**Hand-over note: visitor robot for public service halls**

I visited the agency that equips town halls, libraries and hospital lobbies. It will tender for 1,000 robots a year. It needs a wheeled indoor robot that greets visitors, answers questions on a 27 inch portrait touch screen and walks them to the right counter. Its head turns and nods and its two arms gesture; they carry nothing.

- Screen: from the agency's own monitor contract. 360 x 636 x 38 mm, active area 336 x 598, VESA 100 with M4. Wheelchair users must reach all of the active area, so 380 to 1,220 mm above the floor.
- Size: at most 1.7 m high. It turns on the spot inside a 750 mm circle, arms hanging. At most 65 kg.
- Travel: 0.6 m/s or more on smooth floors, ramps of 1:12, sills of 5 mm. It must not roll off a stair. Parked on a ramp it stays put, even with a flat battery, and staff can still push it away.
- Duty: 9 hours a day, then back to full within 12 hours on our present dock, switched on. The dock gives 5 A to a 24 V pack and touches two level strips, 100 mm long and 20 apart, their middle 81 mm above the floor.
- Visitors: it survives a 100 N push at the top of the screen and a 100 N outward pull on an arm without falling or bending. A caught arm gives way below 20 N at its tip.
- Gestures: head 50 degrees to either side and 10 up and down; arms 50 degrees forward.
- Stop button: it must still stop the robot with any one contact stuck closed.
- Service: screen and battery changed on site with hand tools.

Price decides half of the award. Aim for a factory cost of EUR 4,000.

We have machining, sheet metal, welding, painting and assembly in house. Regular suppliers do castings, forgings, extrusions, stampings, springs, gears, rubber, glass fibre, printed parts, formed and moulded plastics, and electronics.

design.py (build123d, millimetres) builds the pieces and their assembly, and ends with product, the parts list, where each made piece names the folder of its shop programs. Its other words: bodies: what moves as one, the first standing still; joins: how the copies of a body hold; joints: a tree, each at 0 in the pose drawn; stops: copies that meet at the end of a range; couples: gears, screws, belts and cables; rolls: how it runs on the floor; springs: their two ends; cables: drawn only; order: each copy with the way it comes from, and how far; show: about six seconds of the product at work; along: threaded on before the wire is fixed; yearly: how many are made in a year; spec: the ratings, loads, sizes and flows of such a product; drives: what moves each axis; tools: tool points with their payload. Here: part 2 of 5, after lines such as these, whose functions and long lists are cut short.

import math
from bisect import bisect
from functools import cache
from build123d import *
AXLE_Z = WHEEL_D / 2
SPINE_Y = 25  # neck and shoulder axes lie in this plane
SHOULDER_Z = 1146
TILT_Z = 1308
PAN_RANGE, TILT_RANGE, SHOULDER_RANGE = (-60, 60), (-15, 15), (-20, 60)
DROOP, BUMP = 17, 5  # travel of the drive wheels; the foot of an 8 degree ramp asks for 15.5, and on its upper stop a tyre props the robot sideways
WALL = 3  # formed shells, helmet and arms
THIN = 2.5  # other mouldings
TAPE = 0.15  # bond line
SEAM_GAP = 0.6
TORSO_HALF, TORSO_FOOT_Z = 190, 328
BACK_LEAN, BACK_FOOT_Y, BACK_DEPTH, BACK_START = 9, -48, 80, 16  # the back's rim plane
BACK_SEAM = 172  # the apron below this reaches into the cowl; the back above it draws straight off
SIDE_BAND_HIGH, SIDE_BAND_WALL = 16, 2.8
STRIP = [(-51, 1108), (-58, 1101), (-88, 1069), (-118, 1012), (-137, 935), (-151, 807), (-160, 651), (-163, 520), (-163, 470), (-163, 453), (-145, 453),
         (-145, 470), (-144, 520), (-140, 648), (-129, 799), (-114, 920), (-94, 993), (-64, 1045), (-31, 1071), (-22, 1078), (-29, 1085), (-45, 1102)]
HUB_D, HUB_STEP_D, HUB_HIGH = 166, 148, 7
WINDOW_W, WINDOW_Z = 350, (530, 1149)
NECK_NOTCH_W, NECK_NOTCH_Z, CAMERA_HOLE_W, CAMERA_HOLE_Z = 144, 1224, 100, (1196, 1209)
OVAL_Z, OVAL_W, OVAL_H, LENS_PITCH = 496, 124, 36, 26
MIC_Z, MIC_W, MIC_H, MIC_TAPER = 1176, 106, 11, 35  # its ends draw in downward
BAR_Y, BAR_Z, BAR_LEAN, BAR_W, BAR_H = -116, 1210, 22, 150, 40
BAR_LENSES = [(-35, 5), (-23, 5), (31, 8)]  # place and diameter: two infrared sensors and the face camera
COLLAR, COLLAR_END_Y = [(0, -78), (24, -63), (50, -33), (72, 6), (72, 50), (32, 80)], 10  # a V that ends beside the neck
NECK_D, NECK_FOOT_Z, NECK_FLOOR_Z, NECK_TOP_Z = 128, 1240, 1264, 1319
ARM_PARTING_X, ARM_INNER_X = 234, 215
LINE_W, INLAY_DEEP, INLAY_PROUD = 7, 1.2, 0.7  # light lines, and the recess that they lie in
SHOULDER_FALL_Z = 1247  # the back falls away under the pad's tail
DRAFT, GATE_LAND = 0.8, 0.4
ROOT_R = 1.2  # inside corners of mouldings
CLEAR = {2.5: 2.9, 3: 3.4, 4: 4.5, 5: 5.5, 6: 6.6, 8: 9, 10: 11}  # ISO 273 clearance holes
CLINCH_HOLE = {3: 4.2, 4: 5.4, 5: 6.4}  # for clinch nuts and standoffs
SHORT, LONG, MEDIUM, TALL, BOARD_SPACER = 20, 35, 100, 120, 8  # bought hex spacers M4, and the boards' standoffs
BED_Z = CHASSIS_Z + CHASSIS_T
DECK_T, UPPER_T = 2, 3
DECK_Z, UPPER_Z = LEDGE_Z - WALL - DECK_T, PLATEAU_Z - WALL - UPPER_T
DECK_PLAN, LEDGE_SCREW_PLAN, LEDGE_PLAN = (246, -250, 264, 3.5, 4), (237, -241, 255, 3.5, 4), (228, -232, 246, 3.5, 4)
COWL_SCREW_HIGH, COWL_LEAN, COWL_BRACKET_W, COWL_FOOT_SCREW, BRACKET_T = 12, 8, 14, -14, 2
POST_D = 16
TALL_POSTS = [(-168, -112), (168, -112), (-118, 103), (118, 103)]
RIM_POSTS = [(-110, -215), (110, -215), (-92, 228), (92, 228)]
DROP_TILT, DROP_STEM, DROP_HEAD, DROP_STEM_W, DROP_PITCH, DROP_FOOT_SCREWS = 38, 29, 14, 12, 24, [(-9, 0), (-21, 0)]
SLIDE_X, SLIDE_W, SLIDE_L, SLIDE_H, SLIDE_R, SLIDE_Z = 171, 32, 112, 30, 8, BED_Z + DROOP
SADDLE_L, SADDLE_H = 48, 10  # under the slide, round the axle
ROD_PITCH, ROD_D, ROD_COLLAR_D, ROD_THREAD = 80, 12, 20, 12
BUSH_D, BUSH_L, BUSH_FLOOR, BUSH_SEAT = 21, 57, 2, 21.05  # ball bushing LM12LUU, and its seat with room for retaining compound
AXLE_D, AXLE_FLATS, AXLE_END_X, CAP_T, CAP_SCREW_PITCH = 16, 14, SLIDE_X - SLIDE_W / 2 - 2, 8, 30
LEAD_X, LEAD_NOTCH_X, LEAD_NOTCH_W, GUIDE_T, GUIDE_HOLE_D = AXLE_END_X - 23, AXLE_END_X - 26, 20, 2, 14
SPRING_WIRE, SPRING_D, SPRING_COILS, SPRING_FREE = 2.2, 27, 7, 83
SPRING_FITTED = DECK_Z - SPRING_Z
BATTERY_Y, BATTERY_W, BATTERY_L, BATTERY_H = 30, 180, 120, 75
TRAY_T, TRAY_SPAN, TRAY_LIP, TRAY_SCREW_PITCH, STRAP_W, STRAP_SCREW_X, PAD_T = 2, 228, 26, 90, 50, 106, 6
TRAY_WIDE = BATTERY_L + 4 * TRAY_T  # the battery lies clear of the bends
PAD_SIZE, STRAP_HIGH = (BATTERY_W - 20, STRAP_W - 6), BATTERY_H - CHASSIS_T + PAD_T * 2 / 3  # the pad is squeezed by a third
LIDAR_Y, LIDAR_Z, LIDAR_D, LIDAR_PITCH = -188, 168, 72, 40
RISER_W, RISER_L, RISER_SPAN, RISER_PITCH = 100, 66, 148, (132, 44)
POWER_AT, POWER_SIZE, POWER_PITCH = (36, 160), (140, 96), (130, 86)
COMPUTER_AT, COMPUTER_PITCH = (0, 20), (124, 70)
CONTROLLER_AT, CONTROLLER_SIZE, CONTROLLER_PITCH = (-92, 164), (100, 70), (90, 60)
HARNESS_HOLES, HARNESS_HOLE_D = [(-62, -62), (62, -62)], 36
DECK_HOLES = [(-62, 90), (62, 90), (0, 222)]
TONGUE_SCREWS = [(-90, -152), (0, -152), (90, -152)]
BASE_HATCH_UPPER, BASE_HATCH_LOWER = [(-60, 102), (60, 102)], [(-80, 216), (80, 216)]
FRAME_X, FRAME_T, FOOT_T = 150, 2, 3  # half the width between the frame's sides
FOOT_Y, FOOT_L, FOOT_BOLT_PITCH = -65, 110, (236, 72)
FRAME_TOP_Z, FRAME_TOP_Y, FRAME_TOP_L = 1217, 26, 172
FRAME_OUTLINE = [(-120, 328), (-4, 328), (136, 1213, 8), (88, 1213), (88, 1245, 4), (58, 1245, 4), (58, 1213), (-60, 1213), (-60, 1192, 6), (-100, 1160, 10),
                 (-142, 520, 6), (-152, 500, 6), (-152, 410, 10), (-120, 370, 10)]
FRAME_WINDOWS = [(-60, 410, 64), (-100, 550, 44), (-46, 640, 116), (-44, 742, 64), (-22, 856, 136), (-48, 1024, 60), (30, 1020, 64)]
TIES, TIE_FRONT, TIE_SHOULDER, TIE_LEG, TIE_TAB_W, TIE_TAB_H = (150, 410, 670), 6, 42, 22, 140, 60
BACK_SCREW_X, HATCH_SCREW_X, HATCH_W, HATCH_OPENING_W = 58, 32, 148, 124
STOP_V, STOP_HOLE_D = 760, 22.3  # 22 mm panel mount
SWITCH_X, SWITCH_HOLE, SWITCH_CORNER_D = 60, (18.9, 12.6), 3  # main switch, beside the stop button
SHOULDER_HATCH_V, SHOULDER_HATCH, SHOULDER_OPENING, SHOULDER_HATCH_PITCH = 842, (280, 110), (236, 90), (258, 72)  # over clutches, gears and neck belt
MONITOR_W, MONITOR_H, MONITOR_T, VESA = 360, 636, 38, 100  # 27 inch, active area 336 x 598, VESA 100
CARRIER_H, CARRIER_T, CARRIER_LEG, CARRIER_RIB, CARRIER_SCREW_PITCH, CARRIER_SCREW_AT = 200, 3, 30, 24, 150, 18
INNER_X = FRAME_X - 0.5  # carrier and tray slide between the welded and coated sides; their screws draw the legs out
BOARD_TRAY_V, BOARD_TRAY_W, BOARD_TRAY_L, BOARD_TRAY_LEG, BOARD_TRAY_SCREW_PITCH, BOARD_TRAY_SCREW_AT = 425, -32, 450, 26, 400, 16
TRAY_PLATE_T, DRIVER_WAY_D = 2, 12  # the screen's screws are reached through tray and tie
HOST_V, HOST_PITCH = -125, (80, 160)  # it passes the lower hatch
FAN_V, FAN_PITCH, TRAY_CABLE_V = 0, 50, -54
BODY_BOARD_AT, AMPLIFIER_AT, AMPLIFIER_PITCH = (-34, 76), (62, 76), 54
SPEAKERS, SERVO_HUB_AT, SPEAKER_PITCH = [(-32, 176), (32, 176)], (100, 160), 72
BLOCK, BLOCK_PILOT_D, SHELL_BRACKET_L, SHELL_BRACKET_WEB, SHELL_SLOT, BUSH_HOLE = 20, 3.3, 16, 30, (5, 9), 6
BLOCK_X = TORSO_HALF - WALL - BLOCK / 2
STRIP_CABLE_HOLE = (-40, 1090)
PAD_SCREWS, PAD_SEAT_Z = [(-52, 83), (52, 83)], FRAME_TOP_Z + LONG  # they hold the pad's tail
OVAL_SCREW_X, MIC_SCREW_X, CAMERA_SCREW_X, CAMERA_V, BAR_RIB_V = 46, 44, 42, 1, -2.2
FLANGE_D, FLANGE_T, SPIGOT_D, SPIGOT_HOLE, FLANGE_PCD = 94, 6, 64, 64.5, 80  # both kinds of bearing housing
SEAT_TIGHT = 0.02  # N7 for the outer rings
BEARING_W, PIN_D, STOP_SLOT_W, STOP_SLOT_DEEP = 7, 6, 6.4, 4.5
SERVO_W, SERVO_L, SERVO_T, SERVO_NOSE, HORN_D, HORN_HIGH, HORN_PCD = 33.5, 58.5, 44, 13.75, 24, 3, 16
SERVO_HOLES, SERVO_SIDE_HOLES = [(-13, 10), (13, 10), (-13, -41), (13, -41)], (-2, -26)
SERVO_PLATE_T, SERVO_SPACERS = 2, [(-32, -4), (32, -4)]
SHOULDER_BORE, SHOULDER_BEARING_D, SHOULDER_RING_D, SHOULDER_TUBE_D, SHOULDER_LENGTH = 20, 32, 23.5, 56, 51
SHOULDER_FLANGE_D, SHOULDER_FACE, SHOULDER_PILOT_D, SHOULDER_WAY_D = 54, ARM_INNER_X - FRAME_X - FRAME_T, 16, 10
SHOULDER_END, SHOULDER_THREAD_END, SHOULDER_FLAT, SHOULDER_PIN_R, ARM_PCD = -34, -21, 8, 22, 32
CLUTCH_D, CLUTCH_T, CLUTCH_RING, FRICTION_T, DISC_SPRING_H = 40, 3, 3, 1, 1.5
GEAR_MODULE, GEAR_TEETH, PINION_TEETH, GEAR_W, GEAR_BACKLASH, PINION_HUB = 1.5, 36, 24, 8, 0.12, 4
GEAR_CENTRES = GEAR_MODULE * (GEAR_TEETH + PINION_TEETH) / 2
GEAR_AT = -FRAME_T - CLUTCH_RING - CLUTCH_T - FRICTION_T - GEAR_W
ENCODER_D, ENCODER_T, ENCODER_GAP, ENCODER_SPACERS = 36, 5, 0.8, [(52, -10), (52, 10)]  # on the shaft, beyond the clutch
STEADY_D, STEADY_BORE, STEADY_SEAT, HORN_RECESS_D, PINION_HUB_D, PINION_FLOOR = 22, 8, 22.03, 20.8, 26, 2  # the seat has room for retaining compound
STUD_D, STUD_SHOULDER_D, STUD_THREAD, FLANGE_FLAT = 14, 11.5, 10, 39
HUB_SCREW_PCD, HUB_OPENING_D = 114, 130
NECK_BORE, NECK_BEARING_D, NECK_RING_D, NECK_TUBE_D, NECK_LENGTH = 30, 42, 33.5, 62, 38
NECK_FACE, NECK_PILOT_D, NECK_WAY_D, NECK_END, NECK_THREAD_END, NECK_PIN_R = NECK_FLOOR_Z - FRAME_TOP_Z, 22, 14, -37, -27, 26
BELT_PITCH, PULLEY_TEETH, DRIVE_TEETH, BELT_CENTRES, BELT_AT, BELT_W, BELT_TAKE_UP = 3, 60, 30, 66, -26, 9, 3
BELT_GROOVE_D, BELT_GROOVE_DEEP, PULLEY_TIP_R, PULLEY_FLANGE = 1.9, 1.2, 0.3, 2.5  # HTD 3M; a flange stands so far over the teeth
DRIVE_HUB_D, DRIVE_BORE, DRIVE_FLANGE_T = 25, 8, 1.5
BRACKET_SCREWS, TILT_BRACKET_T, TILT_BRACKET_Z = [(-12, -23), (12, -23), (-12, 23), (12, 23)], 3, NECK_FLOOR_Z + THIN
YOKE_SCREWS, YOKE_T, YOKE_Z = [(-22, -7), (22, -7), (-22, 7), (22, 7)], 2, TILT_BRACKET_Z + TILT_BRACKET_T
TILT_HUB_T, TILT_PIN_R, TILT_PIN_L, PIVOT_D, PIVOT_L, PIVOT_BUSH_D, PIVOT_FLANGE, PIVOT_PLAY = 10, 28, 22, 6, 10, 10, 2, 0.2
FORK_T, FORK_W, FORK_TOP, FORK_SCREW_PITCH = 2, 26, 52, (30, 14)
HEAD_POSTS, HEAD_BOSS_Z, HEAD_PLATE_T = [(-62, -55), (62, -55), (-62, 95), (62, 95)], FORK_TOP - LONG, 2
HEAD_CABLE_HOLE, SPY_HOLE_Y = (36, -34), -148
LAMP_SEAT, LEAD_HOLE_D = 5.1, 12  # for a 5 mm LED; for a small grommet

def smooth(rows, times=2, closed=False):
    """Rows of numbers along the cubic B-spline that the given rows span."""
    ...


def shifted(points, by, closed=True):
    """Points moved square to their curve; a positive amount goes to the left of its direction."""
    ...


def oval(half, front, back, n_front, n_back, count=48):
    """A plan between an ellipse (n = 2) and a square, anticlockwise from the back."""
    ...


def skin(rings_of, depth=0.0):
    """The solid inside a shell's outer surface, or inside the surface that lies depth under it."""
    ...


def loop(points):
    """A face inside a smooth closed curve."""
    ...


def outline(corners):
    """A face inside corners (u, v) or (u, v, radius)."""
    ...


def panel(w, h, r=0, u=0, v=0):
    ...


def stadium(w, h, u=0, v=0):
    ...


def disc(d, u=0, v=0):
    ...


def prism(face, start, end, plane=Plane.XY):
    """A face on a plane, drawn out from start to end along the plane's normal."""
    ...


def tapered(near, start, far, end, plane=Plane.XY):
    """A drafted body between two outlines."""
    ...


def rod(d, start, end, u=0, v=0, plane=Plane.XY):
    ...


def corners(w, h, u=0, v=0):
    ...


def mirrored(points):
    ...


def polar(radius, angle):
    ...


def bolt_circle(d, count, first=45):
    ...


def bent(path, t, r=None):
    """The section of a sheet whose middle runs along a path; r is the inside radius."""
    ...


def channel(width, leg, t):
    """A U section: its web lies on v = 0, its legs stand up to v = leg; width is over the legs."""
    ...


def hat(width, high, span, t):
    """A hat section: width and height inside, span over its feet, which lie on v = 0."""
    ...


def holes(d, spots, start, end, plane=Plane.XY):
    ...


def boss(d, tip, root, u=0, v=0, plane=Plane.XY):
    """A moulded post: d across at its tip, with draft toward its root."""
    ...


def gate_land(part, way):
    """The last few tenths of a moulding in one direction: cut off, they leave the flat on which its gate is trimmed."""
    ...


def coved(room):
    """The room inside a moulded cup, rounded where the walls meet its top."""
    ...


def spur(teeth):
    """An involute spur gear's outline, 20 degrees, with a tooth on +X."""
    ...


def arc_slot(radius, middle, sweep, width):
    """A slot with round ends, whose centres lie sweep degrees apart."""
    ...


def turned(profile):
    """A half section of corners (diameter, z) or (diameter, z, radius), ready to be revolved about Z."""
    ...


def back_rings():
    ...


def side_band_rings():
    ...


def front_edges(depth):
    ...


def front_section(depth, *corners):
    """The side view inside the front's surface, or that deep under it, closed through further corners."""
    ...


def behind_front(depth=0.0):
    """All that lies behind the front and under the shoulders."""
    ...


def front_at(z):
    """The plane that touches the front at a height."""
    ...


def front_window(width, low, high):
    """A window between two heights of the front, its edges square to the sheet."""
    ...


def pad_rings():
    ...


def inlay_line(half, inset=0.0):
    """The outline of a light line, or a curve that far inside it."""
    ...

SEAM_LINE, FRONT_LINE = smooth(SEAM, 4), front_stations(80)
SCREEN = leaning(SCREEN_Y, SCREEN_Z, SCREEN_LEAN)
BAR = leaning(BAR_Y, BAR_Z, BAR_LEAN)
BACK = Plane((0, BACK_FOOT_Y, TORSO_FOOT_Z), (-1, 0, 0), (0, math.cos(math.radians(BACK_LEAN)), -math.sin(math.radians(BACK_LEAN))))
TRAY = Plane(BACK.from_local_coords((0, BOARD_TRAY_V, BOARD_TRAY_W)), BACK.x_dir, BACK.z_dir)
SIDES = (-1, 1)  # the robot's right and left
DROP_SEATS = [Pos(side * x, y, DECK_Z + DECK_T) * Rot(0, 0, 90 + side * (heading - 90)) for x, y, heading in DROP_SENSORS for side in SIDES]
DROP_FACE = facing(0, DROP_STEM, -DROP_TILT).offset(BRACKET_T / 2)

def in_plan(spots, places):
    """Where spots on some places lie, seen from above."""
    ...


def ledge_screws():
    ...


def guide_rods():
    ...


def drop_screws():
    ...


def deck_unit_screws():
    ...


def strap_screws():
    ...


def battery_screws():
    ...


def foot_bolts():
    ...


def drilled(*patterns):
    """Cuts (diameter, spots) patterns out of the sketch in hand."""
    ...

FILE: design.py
def make_drop_bracket():
    """Only its narrow stem stands in the lidar's plane."""
    t, tip = BRACKET_T, DROP_FACE.from_local_coords((0, DROP_HEAD, -BRACKET_T / 2))
    with BuildPart() as part:
        add(prism(bent([(DROP_FOOT_SCREWS[1][0] - 5, t / 2), (0, t / 2), (0, DROP_STEM), (tip.X, tip.Z)], t), -DROP_STEM_W / 2, DROP_STEM_W / 2, Plane.XZ))
        add(prism(panel(DROP_PITCH + 8, 12, 3, 0, DROP_HEAD), -t, 0, DROP_FACE))
        add(holes(CLEAR[3], DROP_FOOT_SCREWS, 0, t) + holes(3, drop_screws(), -t, 0, DROP_FACE), mode=Mode.SUBTRACT)
    return part.part


def make_lidar_deck():
    with BuildPart() as part:
        with BuildSketch():
            add(loop(oval(*DECK_PLAN)))
            drilled((LIDAR_D + 8, [(0, LIDAR_Y)]), (HARNESS_HOLE_D, HARNESS_HOLES + DECK_HOLES), (CLEAR[6], TALL_POSTS + RIM_POSTS), (CLEAR[5], guide_rods()),
                    (CLINCH_HOLE[4], deck_unit_screws() + BASE_HATCH_LOWER), (110, [COMPUTER_AT]),
                    (CLINCH_HOLE[3], ledge_screws() + in_plan(DROP_FOOT_SCREWS, DROP_SEATS) + corners(*CONTROLLER_PITCH, *CONTROLLER_AT) + corners(*POWER_PITCH, *POWER_AT)))
        extrude(amount=DECK_T)
    return part.part


def make_upper_deck():
    with BuildPart() as part:
        with BuildSketch():
            add(outline([(-110, -164, 10), (110, -164, 10), (182, -122, 10), (182, -60, 20), (132, 114, 12), (-132, 114, 12), (-182, -60, 20), (-182, -122, 10)]))
            with Locations((0, 44)):
                RectangleRounded(170, 90, 25, mode=Mode.SUBTRACT)
            drilled((HARNESS_HOLE_D, HARNESS_HOLES), (CLEAR[6], TALL_POSTS), (CLEAR[8], foot_bolts()), (CLINCH_HOLE[4], TONGUE_SCREWS + BASE_HATCH_UPPER))
        extrude(amount=UPPER_T)
    return part.part


def chamfered(d, start, end, edge=0.5):
    """The outside of a plain round, from start to end, as (diameter, z)."""
    return [(d - 2 * edge, start), (d, start + edge), (d, end - edge), (d - 2 * edge, end)]


DECK_POST_L, UPPER_POST_L, POST_THREAD, STUD_L = DECK_Z - BED_Z, UPPER_Z - DECK_Z - DECK_T, 15, 12
DECK_POST = chamfered(POST_D, 0, DECK_POST_L)
UPPER_POST = [(4.6, -STUD_L), (6, -STUD_L + 0.7), (6, -2), (4.6, -2), (4.6, 0)] + chamfered(POST_D, 0, UPPER_POST_L)
ROD_STOP = DROOP + BUSH_FLOOR + BUSH_L + BUMP
GUIDE_ROD = [(ROD_D - 1, 0), (ROD_D - 0.02, 0.5), (ROD_D - 0.02, ROD_STOP)] + chamfered(ROD_COLLAR_D, ROD_STOP, DECK_POST_L, 0.3)


def tapped_end(d, pitch, depth, face, way, u=0, v=0):
    """A blind tapped hole from a face, with the drill's deeper bore."""
    return [rod(d, face, face + way * depth, u, v), rod(round(d - pitch, 1), face, face + way * (depth + 3 * pitch), u, v)]


def make_deck_post():
    with BuildPart() as part:
        revolve(turned([(0, 0), *DECK_POST, (0, DECK_POST_L)]), Axis.Z)
        add(tapped_end(6, 1, POST_THREAD, 0, 1) + tapped_end(6, 1, POST_THREAD, DECK_POST_L, -1), mode=Mode.SUBTRACT)
    return part.part


def make_upper_post():
    with BuildPart() as part:
        revolve(turned([(0, -STUD_L), *UPPER_POST, (0, UPPER_POST_L)]), Axis.Z)
        add(tapped_end(6, 1, POST_THREAD, UPPER_POST_L, -1), mode=Mode.SUBTRACT)
        add(rod(5, -POST_D, POST_D, 0, UPPER_POST_L / 2, Plane.YZ), mode=Mode.SUBTRACT)  # for a tommy bar
    return part.part


def make_guide_rod():
    with BuildPart() as part:
        revolve(turned([(0, 0), *GUIDE_ROD, (0, DECK_POST_L)]), Axis.Z)
        add(tapped_end(5, 0.8, ROD_THREAD, 0, 1) + tapped_end(5, 0.8, ROD_THREAD, DECK_POST_L, -1), mode=Mode.SUBTRACT)
    return part.part


AXLE_SEAT, AXLE_SEAT_W, AXLE_TAP = AXLE_Z + AXLE_FLATS / 2 - SLIDE_Z, AXLE_D + 0.1, 10


def cap_screws():
    return [(0, s * CAP_SCREW_PITCH / 2) for s in SIDES]


def make_wheel_slide():
    with BuildPart() as part:
        Box(SLIDE_W, SLIDE_L, SLIDE_H, align=(Align.CENTER, Align.CENTER, Align.MIN))
        fillet(part.edges().filter_by(Axis.Z), SLIDE_R)
        Box(SLIDE_W, SADDLE_L, SADDLE_H, align=(Align.CENTER, Align.CENTER, Align.MAX))
        add(prism(panel(SLIDE_W + 2, AXLE_SEAT_W), -SADDLE_H, AXLE_SEAT), mode=Mode.SUBTRACT)
        with Locations(*[(0, s * ROD_PITCH / 2, SLIDE_H) for s in SIDES]):
            CounterSinkHole(BUSH_SEAT / 2, BUSH_SEAT / 2 + 0.3, SLIDE_H - BUSH_FLOOR, counter_sink_angle=90)
            Hole(ROD_D / 2 + 1)
        add(holes(6, cap_screws(), -SADDLE_H, AXLE_TAP) + holes(6, cap_screws(), SLIDE_H - AXLE_TAP, SLIDE_H) + holes(5, cap_screws(), 0, SLIDE_H), mode=Mode.SUBTRACT)
    return part.part


def make_axle_cap():
    with BuildPart() as part:
        with BuildSketch():
            RectangleRounded(28, SADDLE_L, 4)
            drilled((CLEAR[6], cap_screws()))
        extrude(amount=CAP_T)
    return part.part


def make_lead_guide():
    """On the slide's top; X points to the robot's middle."""
    eye, half = SLIDE_X - LEAD_X, CAP_SCREW_PITCH / 2 + 7
    with BuildPart() as part:
        with BuildSketch():
            add(outline([(-8, -half, 4), (8, -half, 4), (eye + 12, -11, 8), (eye + 12, 11, 8), (8, half, 4), (-8, half, 4)]))
            drilled((CLEAR[6], cap_screws()), (GUIDE_HOLE_D, [(eye, 0)]))
        extrude(amount=GUIDE_T)
    return part.part


def make_wheel_spring():
    return ring(SPRING_D, SPRING_D - 2 * SPRING_WIRE, SPRING_FITTED)


def make_battery_tray():
    with BuildPart() as part:
        add(prism(channel(TRAY_WIDE, TRAY_LIP, TRAY_T), 10 - BATTERY_W / 2, BATTERY_W / 2 - 10, Plane.YZ))
        extrude(panel(TRAY_SPAN, BATTERY_L - 2 * TRAY_T, 6), TRAY_T)
        add(holes(CLEAR[4], [(x, y - BATTERY_Y) for x, y in battery_screws() + strap_screws()], 0, TRAY_T), mode=Mode.SUBTRACT)
    return part.part


def make_battery_strap():
    with BuildPart() as part:
        add(prism(hat(BATTERY_W + 1, STRAP_HIGH, TRAY_SPAN, TRAY_T), -STRAP_W / 2, STRAP_W / 2, Plane.XZ))
        add(holes(CLEAR[4], [(x, y - BATTERY_Y) for x, y in strap_screws()], 0, TRAY_T), mode=Mode.SUBTRACT)
    return part.part


def make_battery_pad():
    with BuildPart() as part:
        extrude(panel(*PAD_SIZE, 3), PAD_T)
    return part.part


def make_lidar_riser():
    with BuildPart() as part:
        add(prism(hat(RISER_W, LIDAR_Z - BED_Z - FRAME_T, RISER_SPAN, FRAME_T), -RISER_L / 2, RISER_L / 2, Plane.XZ))
        add(holes(CLEAR[4], corners(*RISER_PITCH), 0, FRAME_T) + holes(CLEAR[3], corners(LIDAR_PITCH, LIDAR_PITCH), 50, 120) + [rod(18, 50, 120)], mode=Mode.SUBTRACT)
    return part.part


# ---------------------------------------------------------------- torso frame
def side_view(plane, v, w):
    """(y, z) of a point of a leaning plane."""
    return tuple(plane.from_local_coords((0, v, w)))[1:]


def carrier_screws():
    return [side_view(SCREEN, s * CARRIER_SCREW_PITCH / 2, -MONITOR_T - CARRIER_SCREW_AT) for s in SIDES]


def tray_screws():
    return [side_view(TRAY, s * BOARD_TRAY_SCREW_PITCH / 2, -BOARD_TRAY_SCREW_AT) for s in SIDES]


def screen_screw_ways(plane):
    """Where a driver on the screen's four screws passes a plane; the lower two first."""
    return [tuple(plane.to_local_coords(plane.intersect(Axis(SCREEN.from_local_coords(spot), SCREEN.z_dir))))[:2] for spot in corners(VESA, VESA)]


def round_shoulder(spots):
    return [(SPINE_Y + u, SHOULDER_Z + v) for u, v in spots]


def hub_screws():
    return bolt_circle(HUB_SCREW_PCD, 3, 30)


def shoulder_spacers():
    return [(u, v - GEAR_CENTRES) for u, v in SERVO_SPACERS]


def make_frame_side():
    with BuildPart() as part:
        with BuildSketch():
            add(outline(FRAME_OUTLINE))
            drilled(*[(d, [(y, z)]) for y, z, d in FRAME_WINDOWS], (SPIGOT_HOLE, round_shoulder([(0, 0)])), (CLINCH_HOLE[5], round_shoulder(bolt_circle(FLANGE_PCD, 4))),
                    (CLINCH_HOLE[4], round_shoulder(hub_screws() + shoulder_spacers() + ENCODER_SPACERS)),
                    (CLEAR[5], carrier_screws() + round_shoulder([(0, -GEAR_CENTRES)])), (CLEAR[4], tray_screws()), (LEAD_HOLE_D, [STRIP_CABLE_HOLE]))
        extrude(amount=FRAME_T)
    return part.part


def make_shell_bracket():
    """Its flange lies on z = 0, against a shell block; the slot takes up the length of the shell."""
    t, web = BRACKET_T, BLOCK_X - FRAME_X - FRAME_T - BRACKET_T / 2
    with BuildPart() as part:
        add(prism(bent([(2 - BLOCK / 2, t / 2), (web, t / 2), (web, SHELL_BRACKET_WEB)], t), -SHELL_BRACKET_L / 2, SHELL_BRACKET_L / 2, Plane.XZ))
        add(prism(stadium(*SHELL_SLOT), 0, t), mode=Mode.SUBTRACT)
    return part.part


def make_frame_foot():
    with BuildPart() as part:
        add(prism(channel(2 * FRAME_X, 34, FOOT_T), -FOOT_L / 2, FOOT_L / 2, Plane.XZ))
        add(holes(CLEAR[8], corners(*FOOT_BOLT_PITCH), 0, FOOT_T) + holes(HARNESS_HOLE_D, [(x, y - FOOT_Y) for x, y in HARNESS_HOLES], 0, FOOT_T), mode=Mode.SUBTRACT)
    return part.part


def tie_screws():
    """On a tie's tab, from the tie: (for the back shell, for the hatch below, for the hatch above)."""
    return mirrored([(BACK_SCREW_X, TIE_TAB_H / 2)]), mirrored([(HATCH_SCREW_X, TIE_TAB_H / 2 - 16)]), mirrored([(HATCH_SCREW_X, TIE_TAB_H / 2 + 16)])


def make_frame_tie():
    """In the back's coordinates: the web lies on Y = 0, the tab against the back shell."""
    rear, t = BACK_DEPTH - WALL, FRAME_T
    with BuildPart() as part:
        add(prism(channel(2 * FRAME_X, TIE_LEG, t), TIE_FRONT, TIE_SHOULDER))
        add(prism(outline([(-TIE_TAB_W / 2, rear - 2 * t), (-FRAME_X + 30, TIE_SHOULDER), (FRAME_X - 30, TIE_SHOULDER), (TIE_TAB_W / 2, rear - 2 * t)]), -t, 0, Plane.XZ))
        add(prism(bent([(t / 2, TIE_SHOULDER), (t / 2, rear - t / 2), (TIE_TAB_H, rear - t / 2)], t), -TIE_TAB_W / 2, TIE_TAB_W / 2, Plane.YZ))
        add(holes(CLINCH_HOLE[4], [spot for group in tie_screws() for spot in group], rear - t, rear) + holes(30, mirrored([(44, 38)]), -t, 0, Plane.XZ), mode=Mode.SUBTRACT)
        add(holes(DRIVER_WAY_D, [(u, v - TIES[1]) for u, v in screen_screw_ways(BACK.offset(rear))[:2]], rear - t, rear), mode=Mode.SUBTRACT)
    return part.part


def pan_spacers():
    return [(u, SPINE_Y - BELT_CENTRES + v) for u, v in SERVO_SPACERS]


def make_frame_top():
    """Its web lies under z = 0, its legs hang down."""
    with BuildPart() as part:
        add(prism(channel(2 * FRAME_X, 26, FOOT_T), -FRAME_TOP_L / 2, FRAME_TOP_L / 2, Plane((0, FRAME_TOP_Y, 0), (1, 0, 0), (0, 1, 0))))
        add([rod(SPIGOT_HOLE, -FOOT_T, 0, 0, SPINE_Y)] + holes(CLINCH_HOLE[5], [(x, SPINE_Y + y) for x, y in bolt_circle(FLANGE_PCD, 4)], -FOOT_T, 0), mode=Mode.SUBTRACT)
        add(holes(CLINCH_HOLE[4], PAD_SCREWS + pan_spacers(), -FOOT_T, 0) + holes(50, mirrored([(100, SPINE_Y - 30), (100, SPINE_Y + 34)]), -FOOT_T, 0), mode=Mode.SUBTRACT)
        add(prism(stadium(CLEAR[5], CLEAR[5] + BELT_TAKE_UP, 0, SPINE_Y - BELT_CENTRES), -FOOT_T, 0), mode=Mode.SUBTRACT)  # the pulley's stud slides here to tension the belt
    return part.part


def make_screen_carrier():
    """A pan with open corners: its web lies on z = 0 against the screen, its legs and ribs stand backward."""
    t = CARRIER_T
    with BuildPart() as part:
        add(prism(channel(2 * INNER_X, CARRIER_LEG, t), 3 * t - CARRIER_H / 2, CARRIER_H / 2 - 3 * t, Plane.XZ))
        add(prism(channel(CARRIER_H, CARRIER_RIB, t), 3 * t - INNER_X, INNER_X - 3 * t, Plane.YZ))
        add(holes(CLEAR[4], corners(VESA, VESA), 0, t) + holes(60, [(-100, 0), (0, 0), (100, 0)], 0, t), mode=Mode.SUBTRACT)
        add(holes(CLINCH_HOLE[5], mirrored([(CARRIER_SCREW_PITCH / 2, CARRIER_SCREW_AT)]), -FRAME_X, FRAME_X, Plane.YZ), mode=Mode.SUBTRACT)
    return part.part


def amplifier_screws():
    return [(AMPLIFIER_AT[0], AMPLIFIER_AT[1] + s * AMPLIFIER_PITCH / 2) for s in SIDES]


def speaker_screws():
    return [(u, v + s * SPEAKER_PITCH / 2) for u, v in SPEAKERS + [SERVO_HUB_AT] for s in SIDES]


def tray_nuts():
    return corners(FAN_PITCH, FAN_PITCH, 0, FAN_V) + amplifier_screws() + speaker_screws()


def make_board_tray():
    """Its web lies under z = 0, its legs point forward."""
    t = TRAY_PLATE_T
    with BuildPart() as part:
        add(prism(channel(2 * INNER_X, BOARD_TRAY_LEG, t), -BOARD_TRAY_L / 2, BOARD_TRAY_L / 2, Plane((0, 0, 0), (1, 0, 0), (0, 1, 0))))
        add(holes(CLINCH_HOLE[3], corners(*HOST_PITCH, 0, HOST_V) + corners(*CONTROLLER_PITCH, *BODY_BOARD_AT) + tray_nuts(), -t, 0), mode=Mode.SUBTRACT)
        add([rod(56, -t, 0, 0, FAN_V)] + holes(32, mirrored([(96, TRAY_CABLE_V)]), -t, 0) + holes(DRIVER_WAY_D, screen_screw_ways(TRAY), -t, 0), mode=Mode.SUBTRACT)
        add(holes(CLINCH_HOLE[4], mirrored([(BOARD_TRAY_SCREW_PITCH / 2, -BOARD_TRAY_SCREW_AT)]), -FRAME_X, FRAME_X, Plane.YZ), mode=Mode.SUBTRACT)
    return part.part


# ---------------------------------------------------------------- torso shells
OVAL_OPENING = (OVAL_W - 16, OVAL_H - 12)


def mic_outline(grown=0.0):
    high, half = MIC_H / 2 + grown, MIC_W / 2 + grown / math.cos(math.radians(MIC_TAPER))
    return outline([(a * (half + b * high * math.tan(math.radians(MIC_TAPER))), b * high, 3 + grown) for a, b in ((-1, -1), (1, -1), (1, 1), (-1, 1))])


def make_torso_front():
    with BuildPart() as part:
        outer, inner = front_edges(0), front_edges(WALL)
        section = Face(Wire(outer + inner + [Edge.make_line(outer[k] @ end, inner[k] @ end) for k, end in ((0, 0), (-1, 1))]))
        add(prism(section, -TORSO_HALF, TORSO_HALF, Plane.YZ))
        add(front_window(WINDOW_W, *WINDOW_Z), mode=Mode.SUBTRACT)
        add([prism(stadium(*OVAL_OPENING), -8, 2, front_at(OVAL_Z)), prism(mic_outline(0.2), -8, 2, front_at(MIC_Z))], mode=Mode.SUBTRACT)
        add([front_window(CAMERA_HOLE_W, *CAMERA_HOLE_Z), front_window(NECK_NOTCH_W, NECK_NOTCH_Z, FRONT_LINE[-1][2] + 1)], mode=Mode.SUBTRACT)
    return part.part


def make_shell_block():  # bonded inside the front and the side panels
    with BuildPart() as part:
        Box(BLOCK, BLOCK, BLOCK, align=(Align.CENTER, Align.CENTER, Align.MAX))
        Hole(BLOCK_PILOT_D / 2)
    return part.part


def make_side_panel():
    """Drawn in the side view: X is the robot's y, Y its z."""
    with BuildPart() as part:
        with BuildSketch():
            add(front_section(WALL + 0.3, (150, SHOULDER_FALL_Z), (150, TORSO_FOOT_Z)))
            add(outline([side_view(BACK, v, w) for v, w in ((-50, -0.3), (1000, -0.3), (1000, 300), (-50, 300))]), mode=Mode.SUBTRACT)
            drilled((SHOULDER_TUBE_D + 4, round_shoulder([(0, 0)])), (CLEAR[4], round_shoulder(hub_screws())), (10, [STRIP_CABLE_HOLE]))
        extrude(amount=WALL)
    return part.part


def strip_line(grown=0.0):
    return loop(shifted(smooth(STRIP, 2, True), -grown))


def make_left_band():
    with BuildPart() as part:
        add(skin(side_band_rings))
        add(prism(panel(600, 1000, 0, 0, 830), TAPE, 30), mode=Mode.INTERSECT)
        add(skin(side_band_rings, SIDE_BAND_WALL), mode=Mode.SUBTRACT)
        add([prism(strip_line(), 8, 30), rod(HUB_OPENING_D, 8, 30, SPINE_Y, SHOULDER_Z)], mode=Mode.SUBTRACT)
    return part.part


def make_right_band():
    with BuildPart() as part:
        add(make_left_band().mirror(Plane.XY))
    return part.part


def make_light_strip():
    with BuildPart() as part:
        extrude(strip_line(4), 3, dir=(0, 0, 1))
    return part.part


def hatch_spans():
    """(middle, length) of each hatch and of the opening under it."""
    return [((a + b + TIE_TAB_H) / 2, b - a - 14, (a + b + TIE_TAB_H - 4) / 2, b - a - TIE_TAB_H - 8) for a, b in zip(TIES, TIES[1:])]


def back_screws():
    return [(u, tie + v) for tie in TIES for u, v in tie_screws()[0]]


def apron_screws():
    return [(u, TIES[0] + v) for u, v in tie_screws()[1]]


def hatch_screws():
    return [(u, tie + v) for low, high in zip(TIES, TIES[1:]) for tie, group in ((low, 2), (high, 1)) for u, v in tie_screws()[group]]


def shoulder_hatch_screws():
    return corners(*SHOULDER_HATCH_PITCH, 0, SHOULDER_HATCH_V)


def back_openings():
    return ([panel(HATCH_OPENING_W, length, 12, 0, middle) for _, _, middle, length in hatch_spans()]
            + [panel(*SHOULDER_OPENING, 12, 0, SHOULDER_HATCH_V), disc(STOP_HOLE_D, 0, STOP_V)])


def switch_hole():
    return panel(*SWITCH_HOLE, SWITCH_CORNER_D / 2, SWITCH_X, STOP_V)


def back_holes():
    """(diameter, spots); the last clear the corners of the main switch."""
    return [(CLEAR[4], sorted(back_screws() + hatch_screws(), key=lambda spot: spot[::-1])), (BUSH_HOLE, shoulder_hatch_screws()),
            (SWITCH_CORNER_D, corners(*(size - 1.7 for size in SWITCH_HOLE), SWITCH_X, STOP_V))]

def back_wall(low, high):
    return (skin(back_rings) & prism(panel(500, high - low, 0, 0, (low + high) / 2), 0, 100)) - skin(back_rings, WALL)


def make_back_shell():
    with BuildPart() as part:
        add(back_wall(BACK_SEAM + SEAM_GAP / 2, 1000))
        add([prism(face, 60, 100) for face in back_openings() + [switch_hole()]], mode=Mode.SUBTRACT)
        add([hole for d, spots in back_holes() for hole in holes(d, spots, 60, 100)], mode=Mode.SUBTRACT)
    return part.part


def make_back_apron():
    with BuildPart() as part:
        add(back_wall(BACK_START, BACK_SEAM - SEAM_GAP / 2))
        add(holes(CLEAR[4], apron_screws(), 60, 100), mode=Mode.SUBTRACT)
    return part.part


def make_hatch():  # slotted for the speakers and the fan
    middle, length = hatch_spans()[0][:2]
    with BuildPart() as part:
        with BuildSketch():
            RectangleRounded(HATCH_W, length, 12)
            with Locations((0, 42)), GridLocations(58, 9, 2, 9):
                SlotOverall(48, 4, mode=Mode.SUBTRACT)
            drilled((CLEAR[4], [(u, v - middle) for u, v in hatch_screws()[:4]]))
        extrude(amount=WALL)
    return part.part


def make_shoulder_hatch():
    with BuildPart() as part:
        with BuildSketch():
            RectangleRounded(*SHOULDER_HATCH, 12)
            drilled((CLEAR[4], corners(*SHOULDER_HATCH_PITCH)))
        extrude(amount=WALL)
    return part.part


GASKET_T, GASKET_GAP = 1.5, 1
BEZEL_MOUTH, BEZEL_FLARE, BEZEL_PLAY = (340, 600), 6, 0.25
BEZEL_REBATE_R = 0.5  # clears the cut edge of the front's window
BEZEL_FLANGE, BEZEL_FLANGE_T, BEZEL_FLANGE_V = (MONITOR_W + 4, 612), 2, -4
GASKET_SIZE = [size + 10 for size in BEZEL_MOUTH]


def bezel_throat(grown, start, end):
    """The bezel's walls lean out from the glass."""
    size = lambda w: panel(*(s + 2 * (grown + w * math.tan(math.radians(BEZEL_FLARE))) for s in BEZEL_MOUTH), 1 + grown)
    return tapered(size(start), start, size(end), end)


def behind_screen_front(depth):
    return SCREEN.location.inverse() * behind_front(depth)


def bezel_walls(depth):
    """The bezel's walls, blended into a plate whose back lies so deep behind the front."""
    plate, walls = prism(panel(400, 650), -9, 45) - behind_screen_front(depth), bezel_throat(THIN, -9, 40)
    body = (plate + walls).solid()
    return body.fillet(ROOT_R, new_edges(plate, walls, combined=body))


def make_screen_bezel():
    """Its rim fills the window and lies flush with the front."""
    low, high = (SCREEN.to_local_coords(front_at(z).from_local_coords((0, 0, -WALL))).Y for z in WINDOW_Z)
    rim = panel(WINDOW_W - 2 * BEZEL_PLAY, high - low - 2 * BEZEL_PLAY, 0, 0, (low + high) / 2)
    sheet, window = prism(panel(400, 650), -9, 45) - behind_screen_front(WALL + TAPE), prism(rim, -9, 40)
    rebate = (sheet - window).solid()
    with BuildPart() as part:
        add(prism(panel(*BEZEL_FLANGE, 4, 0, BEZEL_FLANGE_V), GASKET_GAP, 45))  # bonding flange
        add(bezel_walls(WALL + TAPE + BEZEL_FLANGE_T), mode=Mode.INTERSECT)
        add(rebate.fillet(BEZEL_REBATE_R, new_edges(sheet, window, combined=rebate)), mode=Mode.SUBTRACT)
        add(prism(rim, GASKET_GAP, 45) & bezel_walls(WALL + TAPE))
        add(behind_screen_front(0), mode=Mode.INTERSECT)
        add(bezel_throat(0, 0, 46), mode=Mode.SUBTRACT)
    return part.part


def make_screen_gasket():
    with BuildPart() as part:
        with BuildSketch():
            RectangleRounded(*GASKET_SIZE, 3)
            RectangleRounded(*BEZEL_MOUTH, 1, mode=Mode.SUBTRACT)
        extrude(amount=GASKET_T)
    return part.part


def make_oval_insert():
    with BuildPart() as part:
        extrude(stadium(OVAL_W, OVAL_H), 2)
        fillet(part.faces().sort_by(Axis.Z)[-1].edges(), 1)
        add([boss(5, -8, 0, s * OVAL_SCREW_X) for s in SIDES])
        add(holes(1.7, mirrored([(OVAL_SCREW_X, 0)]), -8, 0) + holes(11, [(k * LENS_PITCH, 0) for k in (-1, 0, 1)], 0, 2), mode=Mode.SUBTRACT)
    return part.part


MIC_FLANGE = -WALL - 0.35


def make_slot_insert():
    with BuildPart() as part:
        add(prism(stadium(MIC_W + 18, MIC_H + 7), MIC_FLANGE - 2, MIC_FLANGE))
        add(tapered(mic_outline(), MIC_FLANGE, mic_outline(-0.1), 0))
        add(tapered(mic_outline(-1.9), MIC_FLANGE - 2, mic_outline(-2), -2), mode=Mode.SUBTRACT)
        add([boss(4.6, -9, -2, s * MIC_SCREW_X) for s in SIDES])
        add(holes(1.7, mirrored([(MIC_SCREW_X, 0)]), -9, -2) + holes(1.5, mirrored([(12, 0), (36, 0)]), -2, 0), mode=Mode.SUBTRACT)
    return part.part


def bar_body(grown, start):
    """The sensor bar's hull, with 2 degrees of draft toward its open back."""
    size = lambda w: stadium(*(s + 2 * (grown - w * math.tan(math.radians(2))) for s in (BAR_W, BAR_H)))
    return tapered(size(start), start, size(-45), -45)


def make_sensor_bar():
    with BuildPart() as part:
        add(bar_body(0, 0))
        fillet(part.faces().sort_by(Axis.Z)[-1].edges(), 2.5)
        add(BAR.location.inverse() * behind_front(-TAPE), mode=Mode.SUBTRACT)
        add(coved(bar_body(-2, -2)), mode=Mode.SUBTRACT)
        add([boss(4.6, -9, -2, s * CAMERA_SCREW_X, CAMERA_V) for s in SIDES])
        ribs = mirrored([(CAMERA_HOLE_W / 2 - 1.2, BAR_RIB_V)])  # they place it in the front's window
        add([tapered(panel(2.1, 17, 0, *spot), -2, panel(1.6, 16.4, 0, *spot), -26) for spot in ribs])
        add(holes(1.7, mirrored([(CAMERA_SCREW_X, CAMERA_V)]), -9, -2) + [rod(d + 0.4, -2, 0, u, CAMERA_V) for u, d in BAR_LENSES], mode=Mode.SUBTRACT)
        add(gate_land(part.part, (1, 0, 0)), mode=Mode.SUBTRACT)
    return part.part


def make_hub_cover():
    floor = -SIDE_BAND_HIGH
    with BuildPart() as part:
        revolve(turned([(HUB_D, 0), (HUB_D - 1, 3), (HUB_D - 3.5, 4.5), (HUB_STEP_D + 1, 4.5), (HUB_STEP_D - 2, HUB_HIGH), (SHOULDER_FLANGE_D + 3, HUB_HIGH),
                        (SHOULDER_FLANGE_D + 3, HUB_HIGH - THIN), (HUB_STEP_D - 4, HUB_HIGH - THIN), (HUB_STEP_D - 1, 2), (HUB_D - 5.5, 2), (HUB_D - 5, 0)]), Axis.Z)
        add([boss(12, floor, HUB_HIGH - 1, u, v) for u, v in hub_screws()])  # screw wells
        add([boss(8.2, floor + THIN, HUB_HIGH + 1, u, v) for u, v in hub_screws()] + holes(CLEAR[4], hub_screws(), floor, 0), mode=Mode.SUBTRACT)
        add(gate_land(part.part, (0, -1, 0)), mode=Mode.SUBTRACT)
    return part.part


def pad_well(d, grown):
    return [boss(d, PAD_SEAT_Z + grown, 1290, x, y) for x, y in PAD_SCREWS]


def pad_slot(grown, draft=0):
    """The room of the pad's tail, behind the neck's axis."""
    size = lambda more: panel(NECK_NOTCH_W + 2 * more, 200 + 2 * more, ROOT_R + more, 0, SPINE_Y + 100)
    return tapered(size(grown), 1240, size(grown + 50 * math.tan(math.radians(draft))), 1290)


def neck_way():
    return boss(NECK_D + 3, FRAME_TOP_Z, 1290, 0, SPINE_Y)


def make_shoulder_pad():
    """It is bonded to the front and open behind the neck, so that both draw off forward under the head."""
    inside, walls = skin(pad_rings, THIN), pad_slot(THIN - 0.4, DRAFT)
    room = (inside - walls).solid()
    roots = new_edges(inside, walls, combined=room).filter_by(lambda edge: edge.center().Z > SHOULDER_FALL_Z)
    with BuildPart() as part:
        add(skin(pad_rings))
        add(behind_front(-TAPE), mode=Mode.SUBTRACT)
        add(room.fillet(ROOT_R, roots), mode=Mode.SUBTRACT)
        add([pad_slot(0, DRAFT), neck_way()], mode=Mode.SUBTRACT)
        add(BAR.location * bar_body(0.4, 12), mode=Mode.SUBTRACT)
        add([gate_land(part.part, (side, 0, 0)) for side in SIDES], mode=Mode.SUBTRACT)
    return part.part


def make_pad_tail():
    with BuildPart() as part:
        add(skin(pad_rings))
        add(pad_slot(-SEAM_GAP / 2), mode=Mode.INTERSECT)
        add(behind_front(-TAPE) - pad_well(12.4, -3), mode=Mode.SUBTRACT)
        add(skin(pad_rings, THIN) - pad_well(12, 0), mode=Mode.SUBTRACT)
        add(pad_well(8.2, THIN) + holes(CLEAR[4], PAD_SCREWS, FRAME_TOP_Z, 1260) + [neck_way()], mode=Mode.SUBTRACT)
        add(gate_land(part.part, (0, 1, 0)), mode=Mode.SUBTRACT)
    return part.part


def make_collar():
    with BuildPart() as part:
        add(skin(pad_rings, -2))
        add(prism((inlay_line(COLLAR) - disc(NECK_D + 3, 0, SPINE_Y) - panel(200, 200, 0, 0, COLLAR_END_Y + 100)).face(), 1222, 1290), mode=Mode.INTERSECT)
        add(skin(pad_rings, -TAPE), mode=Mode.SUBTRACT)
    return part.part


# ---------------------------------------------------------------- shoulder and neck units
def housing_profiles(start, length, tube_d, seat_d):
    """(outside, bore) of a flanged bearing housing, each from its spigot to its far end."""
    seat_d -= SEAT_TIGHT
    outside = [(SPIGOT_D - 1, start), (SPIGOT_D, start + 0.5), (SPIGOT_D, 0), *chamfered(FLANGE_D, 0, FLANGE_T), (tube_d, FLANGE_T), (tube_d, length - 0.5), (tube_d - 1, length)]
    bore = [(seat_d + 1, start), (seat_d, start + 0.5), (seat_d, start + BEARING_W), (seat_d - 2.5, start + BEARING_W),
            (seat_d - 2.5, length - BEARING_W), (seat_d, length - BEARING_W), (seat_d, length - 0.5), (seat_d + 1, length)]
    return outside, bore


def shaft_profiles(end, d, ring_d, length, flange_d, face, pilot_d, way_d):
    """(outside, bore) of a hollow shaft with a flange and a pilot."""
    top = face + THIN
    outside = [(d - 2, end), (d, end + 1), (d, length), (ring_d, length), (ring_d, length + 1), *chamfered(flange_d, length + 1, face), (pilot_d, face), (pilot_d, top - 0.5), (pilot_d - 1, top)]
    return outside, [(way_d + 2, end), (way_d, end + 1), (way_d, top - 1), (way_d + 2, top)]


def stud_profile(collar):
    """The outside of a bearing's stud, from the frame to its tip."""
    journal, end = STEADY_BORE - 0.02, collar + BEARING_W
    return [*chamfered(STUD_D, 0, collar - 1, 0.3), (STUD_SHOULDER_D, collar - 1), (STUD_SHOULDER_D, collar), (journal, collar), (journal, end - 0.5), (journal - 1, end)]


def steady_seat(top, seat, floor):
    """The bore of a wheel on a servo's horn: the bearing's seat, and the recess for the screws' heads under it."""
    return [(STEADY_SEAT + 1, top), (STEADY_SEAT, top - 0.5), (STEADY_SEAT, seat), (HORN_RECESS_D, seat), (HORN_RECESS_D, floor)]


PULLEY_BEARING_AT = BELT_AT + (BELT_W - BEARING_W) / 2
PULLEY_D, DRIVE_PULLEY_D = (round(teeth * BELT_PITCH / math.pi - 0.76, 1) for teeth in (PULLEY_TEETH, DRIVE_TEETH))
PAN_SERVO_FACE, SHOULDER_SERVO_FACE = -FOOT_T - LONG - SERVO_PLATE_T, -FRAME_T - SHORT - SERVO_PLATE_T
DRIVE_PULLEY_TOP, DRIVE_PULLEY_SEAT, DRIVE_PULLEY_FLOOR = BELT_AT + BELT_W + 1 - PAN_SERVO_FACE, PULLEY_BEARING_AT - PAN_SERVO_FACE, HORN_HIGH + 8
DRIVE_FLANGE_D, DRIVE_FLANGE_TOP = DRIVE_PULLEY_D + 2 * PULLEY_FLANGE, BELT_AT - 0.5 - PAN_SERVO_FACE
DRIVE_SEAT = steady_seat(DRIVE_PULLEY_TOP, DRIVE_PULLEY_SEAT, DRIVE_PULLEY_FLOOR)
PINION_STUD, PULLEY_STUD = stud_profile(-FRAME_T - GEAR_AT - GEAR_W), stud_profile(-FOOT_T - PULLEY_BEARING_AT - BEARING_W)
PINION_SEAT = steady_seat(GEAR_W, GEAR_W - BEARING_W, PINION_FLOOR - PINION_HUB)
SHOULDER_HOUSING = housing_profiles(-FRAME_T, SHOULDER_LENGTH, SHOULDER_TUBE_D, SHOULDER_BEARING_D)
NECK_HOUSING = housing_profiles(-FOOT_T, NECK_LENGTH, NECK_TUBE_D, NECK_BEARING_D)
SHOULDER_SHAFT = shaft_profiles(SHOULDER_END, SHOULDER_BORE, SHOULDER_RING_D, SHOULDER_LENGTH, SHOULDER_FLANGE_D, SHOULDER_FACE, SHOULDER_PILOT_D, SHOULDER_WAY_D)
NECK_SPINDLE = shaft_profiles(NECK_END, NECK_BORE, NECK_RING_D, NECK_LENGTH, NECK_TUBE_D, NECK_FACE, NECK_PILOT_D, NECK_WAY_D)
SHOULDER_SWEEP, PAN_SWEEP = SHOULDER_RANGE[1] - SHOULDER_RANGE[0], PAN_RANGE[1] - PAN_RANGE[0]
SHOULDER_PINS = [polar(SHOULDER_PIN_R, 90 - side * sum(SHOULDER_RANGE) / 2) for side in (1, -1)]  # for the right arm, for the left
SHOULDER_SPACER_L, NECK_SPACER_L = SHOULDER_LENGTH + FRAME_T - 2 * BEARING_W, NECK_LENGTH + FOOT_T - 2 * BEARING_W
PULLEY_SCREW_Z, NECK_FLAT, SHOULDER_FLAT_END, PINION_BORE = -11, 14, -4, 10


def housing(profiles, length, pin_r, sweep):
    with BuildPart() as part:
        revolve(turned(profiles[0] + profiles[1][::-1]), Axis.Z)
        add(holes(CLEAR[5], bolt_circle(FLANGE_PCD, 4), 0, FLANGE_T), mode=Mode.SUBTRACT)
        add(prism(arc_slot(pin_r, 90, sweep, STOP_SLOT_W), length - STOP_SLOT_DEEP, length), mode=Mode.SUBTRACT)
    return part.part


def make_shoulder_housing():
    with BuildPart() as part:
        add(housing(SHOULDER_HOUSING, SHOULDER_LENGTH, SHOULDER_PIN_R, SHOULDER_SWEEP))
        add(prism(panel(FLANGE_D, 20, 0, 0, -FLANGE_FLAT - 10), 0, FLANGE_T), mode=Mode.SUBTRACT)  # clears the screw of the pinion's stud
    return part.part


def make_neck_housing():
    return housing(NECK_HOUSING, NECK_LENGTH, NECK_PIN_R, PAN_SWEEP)


def make_shoulder_shaft():
    with BuildPart() as part:
        revolve(turned(SHOULDER_SHAFT[0] + SHOULDER_SHAFT[1][::-1]), Axis.Z)
        add(prism(panel(20, 4, 0, 0, SHOULDER_FLAT + 2), SHOULDER_END, SHOULDER_FLAT_END), mode=Mode.SUBTRACT)  # drives the clutch plates
        add(holes(4, bolt_circle(ARM_PCD, 4), SHOULDER_LENGTH + 1, SHOULDER_FACE) + holes(PIN_D - 0.02, SHOULDER_PINS, SHOULDER_LENGTH + 1, SHOULDER_FACE), mode=Mode.SUBTRACT)
    return part.part


def make_neck_spindle():
    with BuildPart() as part:
        revolve(turned(NECK_SPINDLE[0] + NECK_SPINDLE[1][::-1]), Axis.Z)
        add(prism(panel(24, 4, 0, 0, NECK_FLAT + 2), PULLEY_SCREW_Z - 4, PULLEY_SCREW_Z + 4), mode=Mode.SUBTRACT)  # for the pulley's set screw
        add(holes(3, BRACKET_SCREWS, NECK_LENGTH + 1, NECK_FACE) + [rod(PIN_D - 0.02, NECK_LENGTH + 1, NECK_FACE, 0, NECK_PIN_R)], mode=Mode.SUBTRACT)
    return part.part


def ring(outer, bore, length, edge=0):
    with BuildPart() as part:
        with BuildSketch():
            Circle(outer / 2)
            Circle(bore / 2, mode=Mode.SUBTRACT)
        extrude(amount=length)
        if edge:
            chamfer(part.edges().filter_by(GeomType.CIRCLE), edge)
    return part.part


def make_shoulder_spacer():
    return ring(SHOULDER_RING_D, SHOULDER_BORE + 0.2, SHOULDER_SPACER_L, 0.3)


def make_clutch_ring():
    return ring(SHOULDER_RING_D, SHOULDER_BORE + 0.2, CLUTCH_RING, 0.3)


def make_neck_spacer():
    return ring(NECK_RING_D, NECK_BORE + 0.2, NECK_SPACER_L, 0.3)


def make_clutch_plate():
    with BuildPart() as part:
        with BuildSketch():
            Circle(CLUTCH_D / 2)
            add(disc(SHOULDER_BORE + 0.3) - panel(20, 4, 0, 0, SHOULDER_FLAT + 2.15), mode=Mode.SUBTRACT)
        extrude(amount=CLUTCH_T)
    return part.part


def make_shoulder_gear():
    with BuildPart() as part:
        extrude(spur(GEAR_TEETH), GEAR_W, dir=(0, 0, 1))
        add(rod(SHOULDER_BORE + 0.05, 0, GEAR_W), mode=Mode.SUBTRACT)
    return part.part


def make_pinion():
    with BuildPart() as part:
        extrude(spur(PINION_TEETH), GEAR_W, dir=(0, 0, 1))
        add(rod(PINION_HUB_D, -PINION_HUB, 0))
        revolve(turned([(0, GEAR_W), *PINION_SEAT, (0, PINION_SEAT[-1][1])]), Axis.Z, mode=Mode.SUBTRACT)
        add(holes(CLEAR[2.5], bolt_circle(HORN_PCD, 4), -PINION_HUB, 0) + [rod(PINION_BORE, -PINION_HUB, 0)], mode=Mode.SUBTRACT)
    return part.part


def groove_pcd(d):
    """The circle through the centres of a pulley's grooves."""
    return d - 2 * BELT_GROOVE_DEEP + BELT_GROOVE_D


def make_drive_pulley():
    """Heights run up from the servo's face. Its one flange lies under the belt; the large pulley has two."""
    with BuildPart() as part:
        with BuildSketch(Plane.XY.offset(DRIVE_FLANGE_TOP)) as teeth:
            Circle(DRIVE_PULLEY_D / 2)
            with PolarLocations(groove_pcd(DRIVE_PULLEY_D) / 2, DRIVE_TEETH):
                Circle(BELT_GROOVE_D / 2, mode=Mode.SUBTRACT)
            fillet(teeth.vertices(), PULLEY_TIP_R)
        extrude(amount=DRIVE_PULLEY_TOP - DRIVE_FLANGE_TOP)
        add([rod(DRIVE_FLANGE_D, DRIVE_FLANGE_TOP - DRIVE_FLANGE_T, DRIVE_FLANGE_TOP), rod(DRIVE_HUB_D, HORN_HIGH, DRIVE_FLANGE_TOP)])
        revolve(turned([(0, DRIVE_PULLEY_TOP), *DRIVE_SEAT, (0, DRIVE_PULLEY_FLOOR)]), Axis.Z, mode=Mode.SUBTRACT)
        add(holes(CLEAR[2.5], bolt_circle(HORN_PCD, 4), HORN_HIGH, DRIVE_PULLEY_FLOOR) + [rod(DRIVE_BORE, HORN_HIGH, DRIVE_PULLEY_FLOOR)], mode=Mode.SUBTRACT)
    return part.part


def stud(profile):
    length = profile[-1][1]
    with BuildPart() as part:
        revolve(turned([(0, 0), *profile, (0, length)]), Axis.Z)
        add([rod(5, 0, STUD_THREAD), rod(5 - PITCH[5], 0, length)], mode=Mode.SUBTRACT)
    return part.part


def make_pinion_stud():
    return stud(PINION_STUD)


def make_pulley_stud():
    return stud(PULLEY_STUD)


def make_servo_plate():
    with BuildPart() as part:
        with BuildSketch():
            add(outline([(-20, 16, 3), (-41, 4, 4), (-41, -12, 4), (-20, -46, 3), (20, -46, 3), (41, -12, 4), (41, 4, 4), (20, 16, 3)]))
            drilled((HORN_D + 1, [(0, 0)]), (CLEAR[2.5], SERVO_HOLES))
            with Locations(*SERVO_SPACERS):  # slots let the servo follow the stud
                SlotOverall(CLEAR[4] + BELT_TAKE_UP, CLEAR[4], rotation=90, mode=Mode.SUBTRACT)
        extrude(amount=SERVO_PLATE_T)
    return part.part


def make_neck_sleeve():
    """Its floor lies on z = 0."""
    foot, top = NECK_FOOT_Z - NECK_FLOOR_Z, NECK_TOP_Z - NECK_FLOOR_Z
    with BuildPart() as part:
        revolve(turned([(NECK_D - 1, foot), (NECK_D + 1, top), (NECK_D - 3.4, top), (NECK_D - 5.4, THIN, ROOT_R), (NECK_PILOT_D + 0.2, THIN), (NECK_PILOT_D + 0.2, 0),
                        (NECK_D - 5.6, 0, ROOT_R), (NECK_D - 5, foot)]), Axis.Z)
        add(holes(CLEAR[3], BRACKET_SCREWS, 0, THIN) + holes(7, YOKE_SCREWS, 0, THIN), mode=Mode.SUBTRACT)
    return part.part


def yoke_holes():
    return [(0, TILT_Z - YOKE_Z - v) for v in SERVO_SIDE_HOLES]


def make_tilt_yoke():
    top = yoke_holes()[-1][1] + 6
    with BuildPart() as part:
        add(prism(channel(SERVO_W + 2 * YOKE_T, top, YOKE_T), -28, 28, Plane.YZ))
        add(prism(outline([(-28, 0), (28, 0), (28, 12), (16, 24), (16, top, 5), (-16, top, 5), (-16, 24), (-28, 12)]), -30, 30, Plane.XZ), mode=Mode.INTERSECT)
        add(holes(CLINCH_HOLE[3], YOKE_SCREWS, 0, YOKE_T) + [rod(NECK_WAY_D + 2, 0, YOKE_T)] + holes(CLEAR[2.5], yoke_holes(), -30, 30, Plane.XZ), mode=Mode.SUBTRACT)
    return part.part


FORK_HALF = SERVO_T / 2 + HORN_HIGH + FORK_T
PIVOT_X = FORK_HALF + TILT_HUB_T + PIVOT_L  # under the shoulder screw's head
CHEEK_X = PIVOT_X - PIVOT_FLANGE - PIVOT_PLAY


def make_tilt_bracket():
    """It carries the head past the servo; the notch in each cheek ends the tilt."""
    t, axis, half = TILT_BRACKET_T, TILT_Z - TILT_BRACKET_Z, STOP_SLOT_W / 2
    top = axis + TILT_PIN_R + 5
    flank = lambda u, v, angle: tuple(Vector(u, v).rotate(Axis.Z, angle) + Vector(0, axis))[:2]
    notch = outline([(*flank(half, TILT_PIN_R - 4, TILT_RANGE[0]), 2), flank(half, 50, TILT_RANGE[0]), flank(-half, 50, TILT_RANGE[1]), (*flank(-half, TILT_PIN_R - 4, TILT_RANGE[1]), 2)])
    with BuildPart() as part:
        add(prism(channel(2 * CHEEK_X, top, t), -28, 28, Plane.XZ))
        add(prism(outline([(-28, 0), (28, 0), (28, 12), (21, top, 4), (-21, top, 4), (-28, 12)]), -60, 60, Plane.YZ), mode=Mode.INTERSECT)
        add([prism(notch, -60, 60, Plane.YZ), rod(PIVOT_BUSH_D, -60, 60, 0, axis, Plane.YZ)], mode=Mode.SUBTRACT)
        add(holes(CLEAR[3], BRACKET_SCREWS + YOKE_SCREWS, 0, t) + [rod(NECK_WAY_D + 3, 0, t)], mode=Mode.SUBTRACT)
    return part.part


def make_tilt_hub():
    with BuildPart() as part:
        with BuildSketch():
            add(stadium(FORK_W, 50, 0, 12))
            drilled((5, [(0, 0)]), (CLEAR[2.5], bolt_circle(HORN_PCD, 4)), (PIN_D - 0.02, [(0, TILT_PIN_R)]))
        extrude(amount=TILT_HUB_T)
    return part.part


def make_tilt_fork():
    """About the tilt axis."""
    with BuildPart() as part:
        add(prism(channel(2 * FORK_HALF, FORK_TOP + FORK_W / 2, FORK_T), -FORK_W / 2, FORK_W / 2, Plane((0, 0, FORK_TOP), (1, 0, 0), (0, 1, 0))))
        add(prism(stadium(FORK_W, 200, 0, 100 - FORK_W / 2), -30, 30, Plane.YZ), mode=Mode.INTERSECT)
        add(holes(CLEAR[2.5], bolt_circle(HORN_PCD, 4), -30, 30, Plane.YZ) + [rod(PIN_D + 0.2, -30, 30, 0, TILT_PIN_R, Plane.YZ)], mode=Mode.SUBTRACT)
        add(holes(CLINCH_HOLE[3], corners(*FORK_SCREW_PITCH), FORK_TOP - FORK_T, FORK_TOP), mode=Mode.SUBTRACT)
    return part.part


def make_head_plate():
    with BuildPart() as part:
        with BuildSketch():
            with Locations((0, 20)):
                RectangleRounded(142, 168, 9)
            drilled((CLEAR[4], HEAD_POSTS), (CLEAR[3], corners(*FORK_SCREW_PITCH)), (24, mirrored([HEAD_CABLE_HOLE])), (64, [(0, 60)]))
        extrude(amount=HEAD_PLATE_T)
    return part.part


# ---------------------------------------------------------------- arms
ARM_INNER_DEEP = ARM_PARTING_X - ARM_INNER_X


def inlay(rings_of, face, start, end, gate=None):
    """A panel that lies in a shell's recess; on the side of its gate a flat leaves room for the vestige."""
    with BuildPart() as part:
        add(skin(rings_of, -INLAY_PROUD))
        add(prism(face, start, end), mode=Mode.INTERSECT)
        add(skin(rings_of, INLAY_DEEP - TAPE), mode=Mode.SUBTRACT)
        if gate:
            add(gate_land(part.part, gate), mode=Mode.SUBTRACT)
    return part.part
